Subject: Ice gripper for walking sticks and crutches

Hello,

We sell walking aids through pharmacies and mail order. Our customers slip on ice, but metal on their indoor floors is just as bad. We need an ice gripper that stays on the stick all winter and can be put out of use at the door. This must take one hand and no tools, need no more than 30 N of effort, and leave nothing loose to carry. We expect ten changes a day for five winters.

It must fit round tube of 19 to 22 mm with its rubber tip left on. The tips measure up to 35 mm across and 45 mm long, and some are slightly domed. Owners will fit it at home with a household screwdriver, and any fastener they lose should be a common metric one. Once fitted it must not slide under 300 N along the shaft.

A crutch user can put 1,000 N down the shaft. The gripper must take that without lasting bend, upright or leaning. Its bite should be centred within 3 mm of the shaft's axis. In use or out of use, a 50 N snag must not break it or make it let go, and whatever the user handles must stand a 50 N pull.

It lives in slush and road salt, down to -20 °C. Please keep it under 110 g, 85 mm wide and 130 mm long when out of use, so that it doesn't swing the stick or catch the other leg.

We expect to sell 60,000 a year. It is a cheap product and cost matters a great deal. We are a general hardware maker with machining, welding, moulding, presswork, wire forming and casting in house or nearby, and the usual suppliers of rubber, plating, springs and fasteners.

Regards,
Purchasing, walking aids

# The design

**Where 1,000 N should go**

The crutch load is over three times the 300 N that the shaft grip must hold. The first choice is therefore whether body weight passes through the clamp at all.

| Layout | At the brief's limits | Result |
|---|---|---|
| Spiked cap pulled over the tip | Comes off at every door | Loose item to carry |
| Spiked ring sliding beside the tip | Must clear a 35 mm tip, so the clamp takes all 1,000 N | Needs over three times the required grip |
| Toothed plate under the tip, on a swinging arm | Rubber presses straight on the plate | Chosen |

The arm then only places the plate and takes snags. It swings half a turn, away from the shaft, and lies along it with the teeth toward the handle. The pivot lies behind the shaft, so the plate drops clear of the rubber as soon as it starts to turn.

The plate's bearing face is 77.5 mm from the pivot. This leaves 52 mm between bracket and plate for a 45 mm tip.

**An arm that is its own spring**

A pressed fork would need a pivot pin, a spring and a catch. One bent wire does all three jobs. Its ends are the pivot stubs, its legs spring outward under lips on the bracket, and its far end is a loop that holds the toothed crown. The user pinches two knobs, swings the arm and lets go.

Wire diameter is a balance, since stiffness goes with its fourth power. For 3 mm wire I estimate 1.5 N/mm at each knob, including the twist of the knee. The legs are bent about 8 mm wide and release after another 4.6 mm: 12.6 × 1.5 = 19 N, or up to 27 N if the crown holds the loop stiffly.

| Wire | Release, at most | Crown's sideways movement at 20 N |
|---|---|---|
| 2.5 mm | 13 N | 12 mm |
| 3 mm | 27 N | 6 mm |
| 3.5 mm | 50 N | 3 mm |

Only 3 mm keeps within 30 N without being very slack. At 27 N the leg sees 27 × 76 / 2.65 = 775 MPa, which calls for hard-drawn spring wire.

**Seats that lock without jamming**

The bracket is a 1.5 mm channel with each side turned under in an open hem. The web stops the leg one way and the lip stops it the other. The hem is 3.1 mm wide inside for 3 mm wire, and its lip stands open by 5°, so a leg can't wedge itself in.

A 50 N snag at the crown's points acts 93 mm from the pivot. The working seats are 25.5 mm long, so their lips share about 50 × 93 / 25.5 = 180 N. The folded lips are 12 mm long and share about 390 N. A snag toward the shaft meets the web instead, only 7 mm from the pivot, with about 660 N. Longer folded seats would make the bracket longer still, and 37.5 mm is enough to carry for a position that sees only snags.

Two 3 mm rivets, 11 mm apart along the shaft, fix the bracket to the clamp. A sideways snag on the folded crown loads each with about 50 × 99 / 11 = 450 N, or 64 MPa. A single rivet would let the bracket turn.

**Gripping 19 to 22 mm tube**

A worm-drive band would leave 9 mm more tail on the thin tube than on the thick one, and gives the bracket no flat seat. Two equal arches would let the thin tube sit up to 1.5 mm to one side. A V below and an arch above centre every size sideways.

With 3 mm rubber round the tube, the V puts its axis 15.6 to 17.9 mm above the bracket. The crown's centre lies at 15.45 mm, so the offset is 0.2 to 2.4 mm.

Two M5 x 22 screws close the clamp. Their heads take a cross or a flat driver, and they run in threads in the saddle, so there are no nuts to hold. At 0.3 N m each pulls about 0.3 / (0.2 × 0.005) = 300 N. The arch and the V's flanks together press with about 1,500 N, which holds 450 N at a friction of 0.3.

**Five teeth from one cup**

Load is stable while it falls inside the polygon of the points. On a 16.6 mm radius, three points reach only 8.3 mm from the centre at the flats, and five reach 13.4 mm. Separate studs would add five parts, so the prongs are cut and drawn with the plate. They keep the cup's curve across their width, which stiffens them.

In 1.2 mm strip I estimate 240 MPa with 1,000 N on all five. A leaning stick can put it all on two, which makes 240 × 5 / 2 = 600 MPa, and even quarter-hard 304 has only 500 MPa. The crown is therefore of 1.5 mm strip, the thickest that curls round the 3 mm wire. As the stress is nearly all bending, it falls to 240 × (1.2 / 1.5)² = 154 MPa on five prongs and 600 × (1.2 / 1.5)² = 384 MPa on two. Annealed 304, at about 210 MPa, would still yield.

**Pieces and processes at 60,000 a year**

| Piece | Material | Process | What it asks of the shape |
|---|---|---|---|
| Strap, saddle | Quarter-hard 304, 2 mm | Progressive die | One thickness, inside radii of 2 mm or more; saddle collars only 1 mm high |
| Bracket | Quarter-hard 304, 1.5 mm | Progressive die, hems closed at assembly | Leaves the die as a plain channel; hem radius 1.55 mm |
| Crown | Quarter-hard 304, 1.5 mm | Blanked star, drawn, tumbled; tabs curled at assembly | Splayed walls, rounded points |
| Arm | 301 spring wire, 3 mm | CNC wire bender, threads cut, stress relief | One diameter, straights between bends |
| Liners (2) | EPDM, 3 mm | Steel-rule die | Flat, stock thickness |
| Knobs (2) | PA6 | Injection moulded, tapped | Parting at the widest line |
| Screws (2), rivets (2) | A2 stainless | Bought | Stock sizes |

Stainless throughout avoids plating that would wear off the points. EPDM stays flexible at -20 °C.

**Putting it together**

The arm must go in before the hems close.

1. Pass the open channel over one stub, spring the legs together, raise the other stub into its opening and let go.
2. Close the hems on a gauge, which sizes the seats.
3. Add the saddle and upset both rivets.
4. Seat the loop in the crown and curl its three tabs over the wire.
5. Screw on the knobs with thread locker.
6. Add the liners, strap and screws.

**Check against the brief**

| Target | Verdict |
|---|---|
| 19 to 22 mm tube, tip left on | Met; a screw comes out and the strap swings aside |
| Tip 35 x 45 mm | Met; 52 mm free. Not shown for domed tips, which press near the plate's 11.5 mm hole; its bending there under 1,000 N has to be worked out |
| One hand, no tools, nothing loose | No tools, nothing loose: met. One hand: to be tested, as the knobs stay pinched through the half turn |
| Effort up to 30 N | To be tested; estimate 19 to 27 N |
| Ten changes a day, five winters | To be tested |
| Household screwdriver, common fasteners | Met; M5, and the commoner 20 mm length also reaches |
| No slip at 300 N | To be tested; 450 N worked out, less if the rubber is icy |
| 1,000 N, upright | **Missed** when the plate stands clear of the tip, as the arm then takes the weight. With the plate touching, to be tested; 154 MPa estimated against 500 MPa |
| 1,000 N, leaning | **Missed** in the same case. With the plate touching, to be tested; 384 MPa estimated against 500 MPa when two prongs carry it all, and a leaning test on two prongs must show whether the rest covers the side push |
| Centred within 3 mm | Not shown; 2.4 mm on 22 mm tube, about 2.8 mm with the play in the seats, and tolerances of liner, wire and hems come on top. The crown's centre must move 1.3 mm, from 15.45 to 16.75 mm, which leaves about 1.1 mm either way before play. To be measured again with the longer pivot openings |
| 50 N snag | To be tested; the folded lips' front edges may take a small local set |
| 50 N pull on a knob | Met; about 1.5 MPa on 7 mm of M3 thread, where moist PA6 yields at about 40 MPa |
| Salt and slush, -20 °C | To be tested |
| 110 g | Met as modelled; 98 g, which leaves 12 g for the longer bracket |
| 85 mm wide, 130 mm long | Met as modelled; 75 and 118 mm, which leaves 12 mm for longer working seats and the travel in the pivot openings |
| Cheap | Not costed; piece and tool costs at 60,000 a year have to be worked out before release |

All four of these weak spots stay open:

- The lowered crown is springy sideways. From about 15 N one leg starts to leave the far end of its seat, and the other keeps the lock. At 20 N the 6 mm of movement is also twice what a centred bite allows. Longer working seats can take at most the 52 - 45 = 7 mm that the tip leaves. As bending goes with the cube of the free length, that brings it only to about 6 × (45 / 52)³ = 4 mm. The arm must therefore also be made stiffer sideways within the 30 N of effort, and how has still to be worked out.
- Nothing stops an owner overtightening the clamp. I estimate that its ears bend for good from about 0.45 N m, so the instructions ask for a light hand. Owners must try whether that still gives the 0.3 × 300 / 450 = 0.2 N m that a 300 N grip needs. A light hand can't be relied on, so the ears need ribs across their bends, sized for the torque of a household screwdriver.
- The clamp must be set with the plate touching the tip, or the arm takes the weight. Longer pivot openings must let the plate rise to the tip first, with the folded lips lengthened to match. Length alone won't do, since the bends of the stubs wedge in the present openings and so keep the arm straight. With 3 mm more, only the legs' spring would keep one stub from running 3 mm ahead of the other, and the openings are 29.5 mm apart: the plate could go 3 × 77.5 / 29.5 = 8 mm to one side. The length of travel, and a guide that keeps the stubs level along it, have still to be worked out. The clamp must then be set with the arm pulled down, or the travel is used up before the tip wears; the travel has to be tested with worn tips, and the arm will sit looser. The model below lacks this change, which can't wait until after release.
- The points are bare when folded, and the crown then stands 37 mm out from the clamp. A guard would have to reach 81 mm from the bracket: 81 × 20 × 2 mm of strip weighs 26 g, and it would stick out in use as well. It would also bring the gripper to 98 + 26 = 124 g, over the 110 g allowed. Purchasing must therefore be asked whether to allow that weight or sell it with bare points, and the answer isn't in yet. Meanwhile the crown is tumbled until no edge cuts, and the instructions warn of the points.

design.py (build123d, millimetres) builds the pieces and their assembly, and ends with product, the parts list, where each made piece names the folder of its shop programs. Its other words: bodies: what moves as one, the first standing still; joins: how the copies of a body hold; joints: a tree, each at 0 in the pose drawn; after: joints that move first; holds_by: the pair that keeps a setting, or hand, or load; lifted: off the floor for this move; stops: copies that meet at the end of a range; order: each copy with the way it comes from, and how far; show: about six seconds of the product at work; stands: false if it is held, hung or bolted down; mounted: what a wall, door or bench holds; set: formed after fitting; comes_out: pulls right out; limbs: a latch, tab or flap that bends as part of its piece; carries: the load of its use; yearly: how many are made in a year; spec: the ratings, loads, sizes and flows of such a product; aside: pushed off its place meanwhile.

FILE: design.py
"""Flip-up five-prong ice gripper for a cane, with its arm folded. The cane runs along y, its tip toward +y."""
from math import acos, atan2, cos, hypot, radians, sin, sqrt, tan

from build123d import *


# All four pressings are of temper-rolled strip
TEMPER = "quarter-hard, EN 10088-2 1.4301 2H +CP500, proof stress 500 MPa at least"

# Strap, saddle and liners, for standard cane tube of 19 to 22 (3/4 to 7/8 inch)
CLAMP_L, CLAMP_W, CLAMP_T = 52.5, 20, 2
SCREW_PITCH = 42
SCREW_CLEAR = 5.5  # M5 clearance hole
ARCH_R, ARCH_RISE, ARCH_ANGLE, EAR_R = 13.5, 7.5, 42, 5
VEE_FLOOR, VEE_DEPTH, VEE_ANGLE, VEE_R = 10, 10, 48, 2
COLLAR_H = 1  # low collars, which hard strip bears, tapped M5 x 0.8: 3.75 turns that outlast the screw
CARRIER_W, NICK_W, NICK_DEEP = 7.5, 1, 0.3  # mismatch nicks where the die cuts off its carrier
LINER_L, LINER_W, LINER_T = 55, 21, 3

# Screws, M5 x 0.8, with the head sizes of ISO 7048
# At 0.3 N m the clamp holds 450 N. From 0.45 N m the ears draw in round the cane, until they close on the liners
SCREW_D, SCREW_L, THREAD, SCREW_POINT = 5, 22, 0.8, 0.6
HEAD_D, HEAD_H, HEAD_SIDE, HEAD_R = 8.5, 3.3, 2.2, 0.9
SLOT_W, SLOT_DEEP = 1.2, 1.4
CROSS_D, CROSS_DEEP, CROSS_ANGLE = 5, 2.6, 58  # No. 2 cross recess

# Rivets, GB/T 109
RIVET_HEAD_D, RIVET_HEAD_H, RIVET_R = 6, 1.4, 0.7
RIVET_D, RIVET_HOLE = 3, 3.1
RIVET_TAIL_D, RIVET_TAIL_H = 4.6, 1.5  # as upset
RIVET_PITCH = 11  # the second rivet keeps the bracket from twisting

# Lock bracket. Each side is hemmed under the web, and a leg springs outward into the hem until the bend of its stub meets the opening
BRACKET_W, BRACKET_T = 31, 1.5
HEM_GAP = 3.1  # least width of an open hem, wider than the wire so that a leg can't jam in it
FLARE = 5  # degrees that a lip stands open, too few for a load to turn the leg out
BRACKET_FRONT, LIP_FRONT = -13.5, -18.5  # the lips run on ahead of the web, for a longer front seat
BRACKET_BACK = 19  # long seats for the working position
LIP_W, BRIDGE_W, BRIDGE_L = 2, 2.5, 5.5  # a lip is widest at the pivot, where it bridges under the stub and keeps it in
NOTCH_W, NOTCH_L, CORNER_R = 12.5, 3.5, 0.8
PIVOT_Y, OPENING = -6.5, 4  # the stubs stand in the middle of their openings; the spring draws them to the far edge

# Wire arm, measured from the middle of its pivot
WIRE, WIRE_CHAMFER = 3, 0.4
STUB_X, STUB_THREAD = 32.5, 7  # the ends are cut M3 x 0.5 and lie in the knobs
STUB_R, LEG_R, KNEE_R = 3.5, 30, 4
SEAT_Y = -28  # so far the legs run parallel, and lie in their hems from end to end
KINK_X, KINK_Y = 9.8, -50
KNEE_X, KNEE_Y, KNEE_Z = 8, -80.5, 2.5
LOOP_R = 11.5
TOE_X, TOE_Y = 8.3, -69  # slight outward bend that carries the preload
TOE_FREE = 7  # degrees that a free leg stands wider, so that it presses into its hem with 12 N
CROWN_Z = -18.5

# Crown
CROWN_D, CROWN_H, CROWN_T, CROWN_HOLE, SPLAY = 31.6, 15, 1.5, 11.5, 4  # thick enough for a leaning load on two prongs
PRONGS, PRONG_ANGLE, POINT_R = 5, 30, 1.8
TAB_W, TAB_HOOK = 7, 80
RIM_H = 2.7  # the rim between tabs and prongs, high enough for round notches in the blank
LOOP_PLAY = 0.02  # the loop is seated in the cup's corner at the middle tab

# Knobs
KNOB_X, KNOB_L, KNOB_SMALL, KNOB_WIDE = 25.5, 12, 7, 11.5
KNOB_SMALL_R, KNOB_WIDE_R = 1, 1.5
KNOB_THREAD, KNOB_CORE, KNOB_CORE_L = 8, 2.5, 9  # tapped M3 x 0.5 and screwed on with thread locker
DIMPLE_D, DIMPLE_DEEP = 6, 1.5  # finger dimple that cores out the wide end

HEM_R = HEM_GAP / 2
HEM_X = BRACKET_W / 2 - BRACKET_T - HEM_R
HEM_L = (HEM_R + BRACKET_T / 2) * radians(180 - FLARE)
LIP_EDGE = [(BRACKET_BACK, LIP_W), (PIVOT_Y + BRIDGE_L / 2, BRIDGE_W), (PIVOT_Y - BRIDGE_L / 2, BRIDGE_W), (PIVOT_Y - BRIDGE_L, LIP_W),
            (LIP_FRONT, LIP_W)]
LEG_X = HEM_X + HEM_R - STUB_R + sqrt((STUB_R - WIRE / 2) ** 2 - (STUB_R - OPENING / 2) ** 2)
PIVOT_Z = -(BRACKET_T + HEM_R)
EAR_Z = VEE_DEPTH + CLAMP_T
STRAP_Z = EAR_Z + 2 * LINER_T
LIFT = CROWN_D / 2 - CROWN_Z - PIVOT_Z
CUP_R = WIRE / 2
PLATE_R = CROWN_D / 2 - CROWN_T - CUP_R
LOOP_DROP = PLATE_R - LOOP_R - LOOP_PLAY
LOOP_Z = CROWN_Z - LOOP_DROP
PRONG_PITCH = 360 / PRONGS
PRONG_WAYS = [90 + k * PRONG_PITCH for k in range(PRONGS)]
TAB_WAYS = [270 + k * PRONG_PITCH for k in (-1, 0, 1)]
SCREWS = [(side * SCREW_PITCH / 2, 0) for side in (-1, 1)]
RIVETS = [(0, side * RIVET_PITCH / 2) for side in (-1, 1)]


def clamp_half(line):
    """A round-ended strip, bent to this middle line and its mirror image."""
    path = Wire(line)
    nick = (CARRIER_W + NICK_W) / 2 / path.length
    with BuildPart(mode=Mode.PRIVATE) as half:
        with BuildSketch(Plane.XZ):
            trace(line, line_width=CLAMP_T)
        extrude(amount=CLAMP_W / 2, both=True)
        with BuildSketch(Plane.XZ.offset(CLAMP_W / 2)), Locations(path @ nick):
            Rectangle(NICK_W, 2 * CLAMP_T, rotation=path.tangent_angle_at(nick))
        extrude(amount=-NICK_DEEP, mode=Mode.SUBTRACT)
        mirror(about=Plane.YZ)
        with BuildSketch():
            SlotOverall(CLAMP_L, CLAMP_W)
        extrude(amount=STRAP_Z, mode=Mode.INTERSECT)
    return half.part


def strap_line():
    """Middle line of half the strap: arch, flank, bend and ear."""
    angle, arch_r, ear_r = radians(ARCH_ANGLE), ARCH_R + CLAMP_T / 2, EAR_R + CLAMP_T / 2
    with BuildLine(mode=Mode.PRIVATE):
        arch = JernArc((0, ARCH_RISE + CLAMP_T / 2), (1, 0), arch_r, -ARCH_ANGLE)
        flank = PolarLine(arch @ 1, (ARCH_RISE - (arch_r + ear_r) * (1 - cos(angle))) / sin(angle), -ARCH_ANGLE)
        bend = JernArc(flank @ 1, flank % 1, ear_r, ARCH_ANGLE)
        ear = Line(bend @ 1, (CLAMP_L / 2, CLAMP_T / 2))
    return [arch, flank, bend, ear]


def make_strap():
    with BuildPart() as strap:
        add(clamp_half(strap_line()))
        with Locations(SCREWS):
            Hole(SCREW_CLEAR / 2)
    return strap.part


def saddle_line():
    """Middle line of half the saddle: floor, bend, flank, bend and ear."""
    low, high = CLAMP_T / 2, CLAMP_T / 2 + VEE_DEPTH
    shoulder = VEE_FLOOR / 2 + VEE_DEPTH / tan(radians(VEE_ANGLE))
    with BuildLine(mode=Mode.PRIVATE) as line:
        FilletPolyline((0, low), (VEE_FLOOR / 2, low), (shoulder, high), (CLAMP_L / 2, high), radius=VEE_R + CLAMP_T / 2)
    return line.edges().sort_by(Axis.X)


def make_saddle():
    with BuildPart() as saddle:
        add(clamp_half(saddle_line()))
        with BuildSketch(Plane.XY.offset(VEE_DEPTH)), Locations(SCREWS):
            Circle((SCREW_D + CLAMP_T) / 2)
        extrude(amount=-COLLAR_H)
        with Locations(SCREWS):
            Hole(SCREW_D / 2)
        with Locations(RIVETS):
            Hole(RIVET_HOLE / 2)
    return saddle.part


def make_liner():
    with BuildPart() as liner:
        with BuildSketch():
            SlotOverall(LINER_L, LINER_W)
        extrude(amount=LINER_T)
        with Locations(SCREWS):
            Hole(SCREW_CLEAR / 2)
    return liner.part


def make_screw():
    with BuildPart() as screw:
        with BuildSketch(Plane.XZ):
            with BuildLine():
                Polyline((0, HEAD_H), (0, -SCREW_L), (SCREW_D / 2, -SCREW_L), (SCREW_D / 2, 0), (HEAD_D / 2, 0), (HEAD_D / 2, HEAD_SIDE))
                TangentArc((0, HEAD_H), (HEAD_D / 2, HEAD_SIDE), tangent=(1, 0))
            make_face()
            fillet(vertices().group_by(Axis.X)[-1], HEAD_R)
        revolve(axis=Axis.Z)
        chamfer(edges().sort_by(Axis.Z)[0], SCREW_POINT)
        with Locations((0, 0, HEAD_H)):
            Box(SLOT_W, 2 * HEAD_D, 2 * SLOT_DEEP, mode=Mode.SUBTRACT)
        for plane in (Plane.XZ, Plane.YZ):
            with BuildSketch(plane), Locations((0, HEAD_H - CROSS_DEEP / 2)):
                Trapezoid(CROSS_D, CROSS_DEEP, CROSS_ANGLE, rotation=180)
            extrude(amount=SLOT_W / 2, both=True, mode=Mode.SUBTRACT)
    return screw.part


def make_rivet():
    grip = CLAMP_T + BRACKET_T
    with BuildPart() as rivet:
        with BuildSketch():
            Circle(RIVET_HEAD_D / 2)
        extrude(amount=RIVET_HEAD_H)
        with BuildSketch():
            Circle(RIVET_D / 2)
        extrude(amount=-grip)
        with BuildSketch(Plane.XY.offset(-grip)):
            Circle(RIVET_TAIL_D / 2)
        extrude(amount=-RIVET_TAIL_H)
        rims = edges().filter_by(GeomType.CIRCLE).sort_by(Axis.Z)
        fillet([rims[0], rims[-1]], RIVET_R)
    return rivet.part


def bracket_line(angle):
    """Middle line of half the bracket: web, hem and lip."""
    with BuildLine(Plane.XZ, mode=Mode.PRIVATE) as line:
        web = Line((0, -BRACKET_T / 2), (HEM_X, -BRACKET_T / 2))
        hem = JernArc(web @ 1, web % 1, HEM_R + BRACKET_T / 2, -angle)
        PolarLine(hem @ 1, HEM_L + BRIDGE_W - hem.length, -angle)
    return line.wire()


def make_bracket(angle=180 - FLARE):
    """With its hems closed. It leaves the die as a plain channel, and they are closed once the arm is in."""
    line = bracket_line(angle)

    def across(along):
        """The cut through the strip, so far from the start of the hem."""
        at = (HEM_X + along) / line.length
        return Plane(line @ at, x_dir=(0, 1, 0), z_dir=line % at)

    lip = Plane(across(HEM_L).origin, x_dir=(0, 1, 0), z_dir=-across(HEM_L).y_dir)
    with BuildPart() as bracket:
        with BuildSketch(across(-HEM_X)), Locations((LIP_FRONT, 0)):
            Rectangle(BRACKET_BACK - LIP_FRONT, BRACKET_T, align=(Align.MIN, Align.CENTER))
        sweep(path=line)
        # Front edge: notched in the web, raked round the hem
        with BuildSketch(), Locations((0, LIP_FRONT)):
            Rectangle(2 * HEM_X, 2 * (BRACKET_FRONT - LIP_FRONT))
            Rectangle(NOTCH_W, 2 * (BRACKET_FRONT + NOTCH_L - LIP_FRONT))
            fillet(vertices().filter_by_position(Axis.X, 0, NOTCH_W / 2).filter_by_position(Axis.Y, BRACKET_FRONT, 0), CORNER_R)
        extrude(amount=-BRACKET_T, mode=Mode.SUBTRACT)
        for k in range(7):
            with BuildSketch(across(HEM_L * k / 6)), Locations((BRACKET_FRONT + (LIP_FRONT - BRACKET_FRONT) * k / 6, 0)):
                Rectangle(BRACKET_BACK, 1.5 * BRACKET_T, align=(Align.MAX, Align.CENTER))
        loft(mode=Mode.SUBTRACT)
        # Pivot opening, right through the hem
        with BuildSketch(), Locations((HEM_X, PIVOT_Y)):
            RectangleRounded(2 * OPENING, OPENING, OPENING / 2 - 0.01, align=(Align.MIN, Align.CENTER))
        extrude(amount=PIVOT_Z, mode=Mode.SUBTRACT)
        with BuildSketch(across(OPENING / 2)), Locations((PIVOT_Y, 0)):
            Rectangle(OPENING, 1.5 * BRACKET_T)
        sweep(path=line.trim((HEM_X + OPENING / 2) / line.length, (HEM_X + HEM_L - CORNER_R) / line.length), mode=Mode.SUBTRACT)
        # Edge of the lip, and the opening's end in it
        with BuildSketch(lip):
            Rectangle(4 * BRACKET_BACK, 2 * BRIDGE_W, align=(Align.CENTER, Align.MIN))
            with BuildSketch(mode=Mode.SUBTRACT):
                Polygon((LIP_FRONT, 0), (BRACKET_BACK, 0), *LIP_EDGE, align=None)
                fillet(vertices().sort_by(Axis.Y)[2:], CORNER_R)
            with Locations((PIVOT_Y, 0)):
                RectangleRounded(OPENING, OPENING / 2, CORNER_R, align=(Align.CENTER, Align.MAX))
        extrude(amount=BRACKET_T, both=True, mode=Mode.SUBTRACT)
        mirror(about=Plane.YZ)
        with Locations(RIVETS):
            Hole(RIVET_HOLE / 2)
    return bracket.part


def arm_line():
    """Middle line of the wire: stub, seat, kink, toe and knee on each side, and the loop between them."""
    rise = KNEE_Z - LOOP_Z
    tangent = atan2(rise, KNEE_X) - acos(LOOP_R / hypot(KNEE_X, rise))
    loop = Vector(LOOP_R * cos(tangent), KNEE_Y, LOOP_Z + LOOP_R * sin(tangent))
    toe = Vector(TOE_X, TOE_Y, KNEE_Z * (TOE_Y - KINK_Y) / (KNEE_Y - KINK_Y))
    start = Vector(STUB_X, 0, 0)
    corners = [Vector(LEG_X, 0, 0), Vector(LEG_X, SEAT_Y, 0), Vector(KINK_X, KINK_Y, 0), toe, Vector(KNEE_X, KNEE_Y, KNEE_Z), loop]
    with BuildLine(mode=Mode.PRIVATE) as line:
        for corner, after, radius in zip(corners, corners[1:], (STUB_R, LEG_R, LEG_R, LEG_R, KNEE_R)):
            way_in, way_out = (corner - start).normalized(), (after - corner).normalized()
            reach = radius * tan(radians(way_in.get_angle(way_out) / 2))
            straight = Line(start, corner - way_in * reach)
            start = TangentArc(straight @ 1, corner + way_out * reach, tangent=way_in) @ 1
        Line(start, loop)
        mirror(about=Plane.YZ)
        ThreePointArc(loop, (0, KNEE_Y, LOOP_Z - LOOP_R), (-loop.X, loop.Y, loop.Z))
    return line.wire()


def make_arm():
    path = arm_line()
    with BuildPart() as arm:
        with BuildSketch(Plane(path @ 0, z_dir=path % 0)):
            Circle(WIRE / 2)
        sweep(path=path)
        chamfer(faces().filter_by(GeomType.PLANE).edges(), WIRE_CHAMFER)
    return arm.part


def crown_outline():
    """What stays of the drawn cup: its floor, its rim and the prongs."""
    half = PRONG_ANGLE / 2
    with BuildPart(mode=Mode.PRIVATE) as outline:
        with BuildSketch(Plane.YZ):
            with BuildLine():
                point = CenterArc((0, CROWN_H - POINT_R), POINT_R, half, 180 - PRONG_ANGLE)
                root = (point @ 0).X + (point @ 0).Y * tan(radians(half))
                Polyline(point @ 1, (-root, 0), (root, 0), point @ 0)
            make_face()
        prong = extrude(amount=CROWN_D, mode=Mode.PRIVATE)
        Cylinder(CROWN_D, 2 * CROWN_T)
        with Locations((0, RIM_H - CROWN_D / 2)):
            Box(2 * CROWN_D, CROWN_D, 2 * RIM_H)
        with Locations([Rot(0, 0, way) for way in PRONG_WAYS]):
            add(prong)
    return outline.part


def make_crown():
    middle, level = CUP_R + CROWN_T / 2, CROWN_T + CUP_R
    # The middle tab wraps the wire. The side tabs reach over it and hook it from within, one against the other
    with BuildPart() as tabs:
        with BuildSketch(Plane.XZ):
            with BuildLine():
                root = CenterArc((PLATE_R, level), middle, -90, 180)
                Line(root @ 1, (CROWN_HOLE / 2, level + middle))
            trace(line_width=CROWN_T)
        revolve(axis=Axis.Z)
        with Locations((0, -LOOP_DROP)):
            Hole(LOOP_R)
        with BuildSketch(Plane.XZ.offset(LOOP_DROP)):
            with BuildLine():
                CenterArc((LOOP_R, level), middle, 90, TAB_HOOK)
            trace(line_width=CROWN_T)
        revolve(axis=Axis((0, -LOOP_DROP, 0), (0, 0, 1)))
        with BuildSketch(), PolarLocations(CROWN_D / 2, len(TAB_WAYS), TAB_WAYS[0], len(TAB_WAYS) * PRONG_PITCH):
            Rectangle(CROWN_D / 2, TAB_W)
        extrude(amount=CROWN_H, mode=Mode.INTERSECT)
    with BuildPart() as crown:
        with BuildSketch(Plane.XZ):
            with BuildLine():
                plate = Line((CROWN_HOLE / 2, CROWN_T / 2), (PLATE_R, CROWN_T / 2))
                corner = JernArc(plate @ 1, plate % 1, middle, 90 - SPLAY)
                PolarLine(corner @ 1, CROWN_H, 90 - SPLAY)
            trace(line_width=CROWN_T)
        revolve(axis=Axis.Z)
        add(crown_outline(), mode=Mode.INTERSECT)
        add(tabs.part)
    return crown.part


def make_knob():
    with BuildPart() as knob:
        with BuildSketch(Plane.XZ):
            with BuildLine():
                Polyline((0, KNOB_L - DIMPLE_DEEP), (0, 0), (KNOB_SMALL / 2, 0), (KNOB_WIDE / 2, KNOB_L), (DIMPLE_D / 2, KNOB_L))
                TangentArc((0, KNOB_L - DIMPLE_DEEP), (DIMPLE_D / 2, KNOB_L), tangent=(1, 0))
            make_face()
            fillet(vertices().sort_by(Axis.X)[-1], KNOB_WIDE_R)
            fillet(vertices().group_by(Axis.Y)[0].sort_by(Axis.X)[-1], KNOB_SMALL_R)
        revolve(axis=Axis.Z)
        Hole(WIRE / 2, KNOB_THREAD)
        Hole(KNOB_CORE / 2, KNOB_CORE_L)
    return knob.part


PINCH = 3.75
PINCH_FULL = 4.2  # a knob meets its screw. On a cane the screws stand back, and a leg goes on to a rivet's tail, 8 at the knob
FLEX_X, FLEX_Y = 14.5, KNEE_Y + KNEE_R + 1
SQUEEZE = 19  # the legs are sprung so much closer, still 4 apart, and a bare stub clears the open channel's side
LEFT_DROP, RIGHT_DROP = 1.5, 9  # the arm is tilted: one stub in the low end of its opening, the other under the channel
OPEN = 10  # the clamp opens so far with its threads full. With a screw out, the strap also swings aside
TURNS = 360 * OPEN / THREAD
STAINLESS = {"material": "stainless steel 304", "finish": "stainless steel"}
STRIP = {**STAINLESS, "temper": TEMPER}
PINCHED, LET_GO = {"left leg": PINCH, "right leg": PINCH}, {"left leg": 0, "right leg": 0}

product = {
    "name": "Flip-up ice gripper for a cane",
    "yearly": 60000,
    "pieces": {
        "Saddle": {"folder": "saddle", **STRIP},
        "Bracket": {"folder": "bracket", **STRIP, "set": True},
        "Strap": {"folder": "strap", **STRIP},
        "Arm": {"folder": "arm", "material": "stainless spring steel 301", "finish": "stainless steel"},
        "Crown": {"folder": "crown", **STRIP, "set": True},
        # The liners lie flat in the empty clamp. A cane bends them into the arch and the V
        "Liner": {"folder": "liner", "material": "rubber EPDM", "finish": "#8ea4b4 rubber"},
        "Knob": {"folder": "knob", "material": "PA6", "finish": "#ecebdc plastic"},
        "Rivet": {"bought": "flat head solid rivet 3 x 7, A2", **STAINLESS, "set": True},
        "Screw": {"bought": "pan head screw M5 x 22, cross and slot, A2", **STAINLESS,
                  "threads": [{"male": True, "d": SCREW_D, "pitch": THREAD, "from": [0, 0, 0], "to": [0, 0, -SCREW_L]}]},
    },
    "bodies": {
        "base": ["Saddle-1", "Bracket-1", "Rivet-1", "Rivet-2", "Liner-1"],
        "strap": ["Strap-1", "Liner-2"],
        "left screw": ["Screw-1"],
        "right screw": ["Screw-2"],
        "arm": ["Arm-1", "Crown-1", "Knob-1", "Knob-2"],
    },
    "joins": [["Rivet-1", "Bracket-1", "stake"], ["Rivet-2", "Bracket-1", "stake"], ["Crown-1", "Arm-1", "crimp"],
              ["Knob-1", "Arm-1", "glue"], ["Knob-2", "Arm-1", "glue"]],
    "limbs": [{"name": name, "of": "Arm-1", "box": [[side * WIRE, FLEX_Y, -WIRE], [side * (STUB_X + WIRE), WIRE, KNEE_Z + WIRE]],
               "at": [side * FLEX_X, FLEX_Y, 0], "axis": [0, 0, side], "range": [0, PINCH_FULL], "with": [knob]}
              for name, side, knob in (("left leg", -1, "Knob-1"), ("right leg", 1, "Knob-2"))],
    "joints": [
        {"name": "swing", "type": "hinge", "on": "base", "moves": "arm", "at": [0, PIVOT_Y, LIFT + PIVOT_Z], "axis": [1, 0, 0],
         "range": [0, 180], "after": PINCHED, "holds_by": ["right leg", "Bracket-1"], "lifted": True},
        *[{"name": name, "type": "screw", "on": "base", "moves": name, "at": [x, y, LIFT + EAR_Z], "axis": [0, 0, 1],
           "pitch": THREAD, "range": [0, 360 * (SCREW_L - 2 * LINER_T) / THREAD], "comes_out": True}
          for name, (x, y) in zip(("left screw", "right screw"), SCREWS)],
        {"name": "open", "type": "slide", "on": "base", "moves": "strap", "at": [0, 0, LIFT + STRAP_Z], "axis": [0, 0, 1],
         "range": [0, OPEN], "after": {"left screw": TURNS, "right screw": TURNS}, "holds_by": ["Screw-1", "Strap-1"]},
    ],
    "stops": [{"joint": "swing", "at": 0, "between": ["right leg", "Bracket-1"]},
              {"joint": "swing", "at": 180, "between": ["right leg", "Bracket-1"]},
              {"joint": "left leg", "at": PINCH_FULL, "between": ["Knob-1", "Screw-1"]},
              {"joint": "right leg", "at": PINCH_FULL, "between": ["Knob-2", "Screw-2"]},
              {"joint": "open", "at": 0, "between": ["Liner-2", "Liner-1"]},
              {"joint": "open", "at": OPEN, "between": ["Strap-1", "Screw-1"]}],

    "order": [
        {"put": ["Arm-1"]},
        # The open channel goes over the left stub. The right stub is then raised into its opening and let go, and the hems are closed
        {"put": ["Bracket-1"], "from": [-1, 0, 0], "travel": 20,
         "aside": {"left leg": [0, 0, -LEFT_DROP], "right leg": [-SQUEEZE, 0, -RIGHT_DROP]}},
        {"put": ["Saddle-1"], "from": [0, 0, 1], "travel": 15},
        {"put": ["Rivet-1", "Rivet-2"], "from": [0, 0, 1], "travel": 20},
        {"put": ["Crown-1"], "from": [0, 1, 0], "travel": 25},
        {"put": ["Knob-1"], "from": [-1, 0, 0], "travel": 15},
        {"put": ["Knob-2"], "from": [1, 0, 0], "travel": 15},
        {"put": ["Liner-1"], "from": [0, 0, 1], "travel": 15},
        {"put": ["Liner-2"], "from": [0, 0, 1], "travel": 15},
        {"put": ["Strap-1"], "from": [0, 0, 1], "travel": 15},
        {"put": ["Screw-1", "Screw-2"], "from": [0, 0, 1], "travel": 35},
    ],
    "show": [
        {"move": {"left screw": TURNS, "right screw": TURNS, "open": OPEN}, "seconds": 1.2},
        {"move": PINCHED, "seconds": 0.4},
        {"move": {"swing": 180}, "seconds": 1.4},
        {"move": LET_GO, "seconds": 0.6},
        {"move": PINCHED, "seconds": 0.6},
        {"move": {"swing": 0}, "seconds": 1.4},
        {"move": LET_GO, "seconds": 0.4},
    ],
    "stands": False,
    "mounted": ["Saddle-1"],  # the cane holds saddle and strap alike, through the liners

    # Up to 1000 N go from the cane's tip straight through the crown while the plate touches it. If the plate stands clear, the arm takes
    # the weight, and then with the arm down, not folded. Only a cane's 150 N is entered here; a crutch user's 1000 N is missed
    "carries": [{"on": ["Crown-1"], "newtons": 150, "way": [0, 1, 0]}],
    "spec": {"size": [75, 118, 64.8], "grams": 98,
             "loads": [{"on": "Knob-1", "newtons": 50, "way": [-1, 0, 0]}, {"on": "Knob-2", "newtons": 50, "way": [1, 0, 0]},
                       {"on": "Crown-1", "newtons": 50, "way": [0, 0, -1]}, {"on": "Crown-1", "newtons": 50, "way": [1, 0, 0]}]},
}

if __name__ == "__main__":
    base = Pos(0, 0, LIFT)
    pivot = base * Pos(0, PIVOT_Y, PIVOT_Z)
    liner, screw, rivet, knob = make_liner(), make_screw(), make_rivet(), make_knob()
    assembly = Compound(children=[
        base * make_saddle(),  # Saddle-1
        base * make_bracket(),  # Bracket-1
        *[base * Pos(x, y, CLAMP_T) * rivet for x, y in RIVETS],  # Rivet
        *[base * Pos(0, 0, EAR_Z + k * LINER_T) * liner for k in range(2)],  # Liner
        base * Pos(0, 0, STRAP_Z) * make_strap(),  # Strap-1
        *[base * Pos(x, y, STRAP_Z + CLAMP_T) * screw for x, y in SCREWS],  # Screw
        pivot * make_arm(),  # Arm-1
        pivot * Pos(0, KNEE_Y + WIRE / 2 + CROWN_T, CROWN_Z) * Rot(90, 0, 0) * make_crown(),  # Crown-1
        *[pivot * Rot(0, 0, turn) * Pos(KNOB_X, 0, 0) * Rot(0, 90, 0) * knob for turn in (180, 0)],  # Knob
    ])
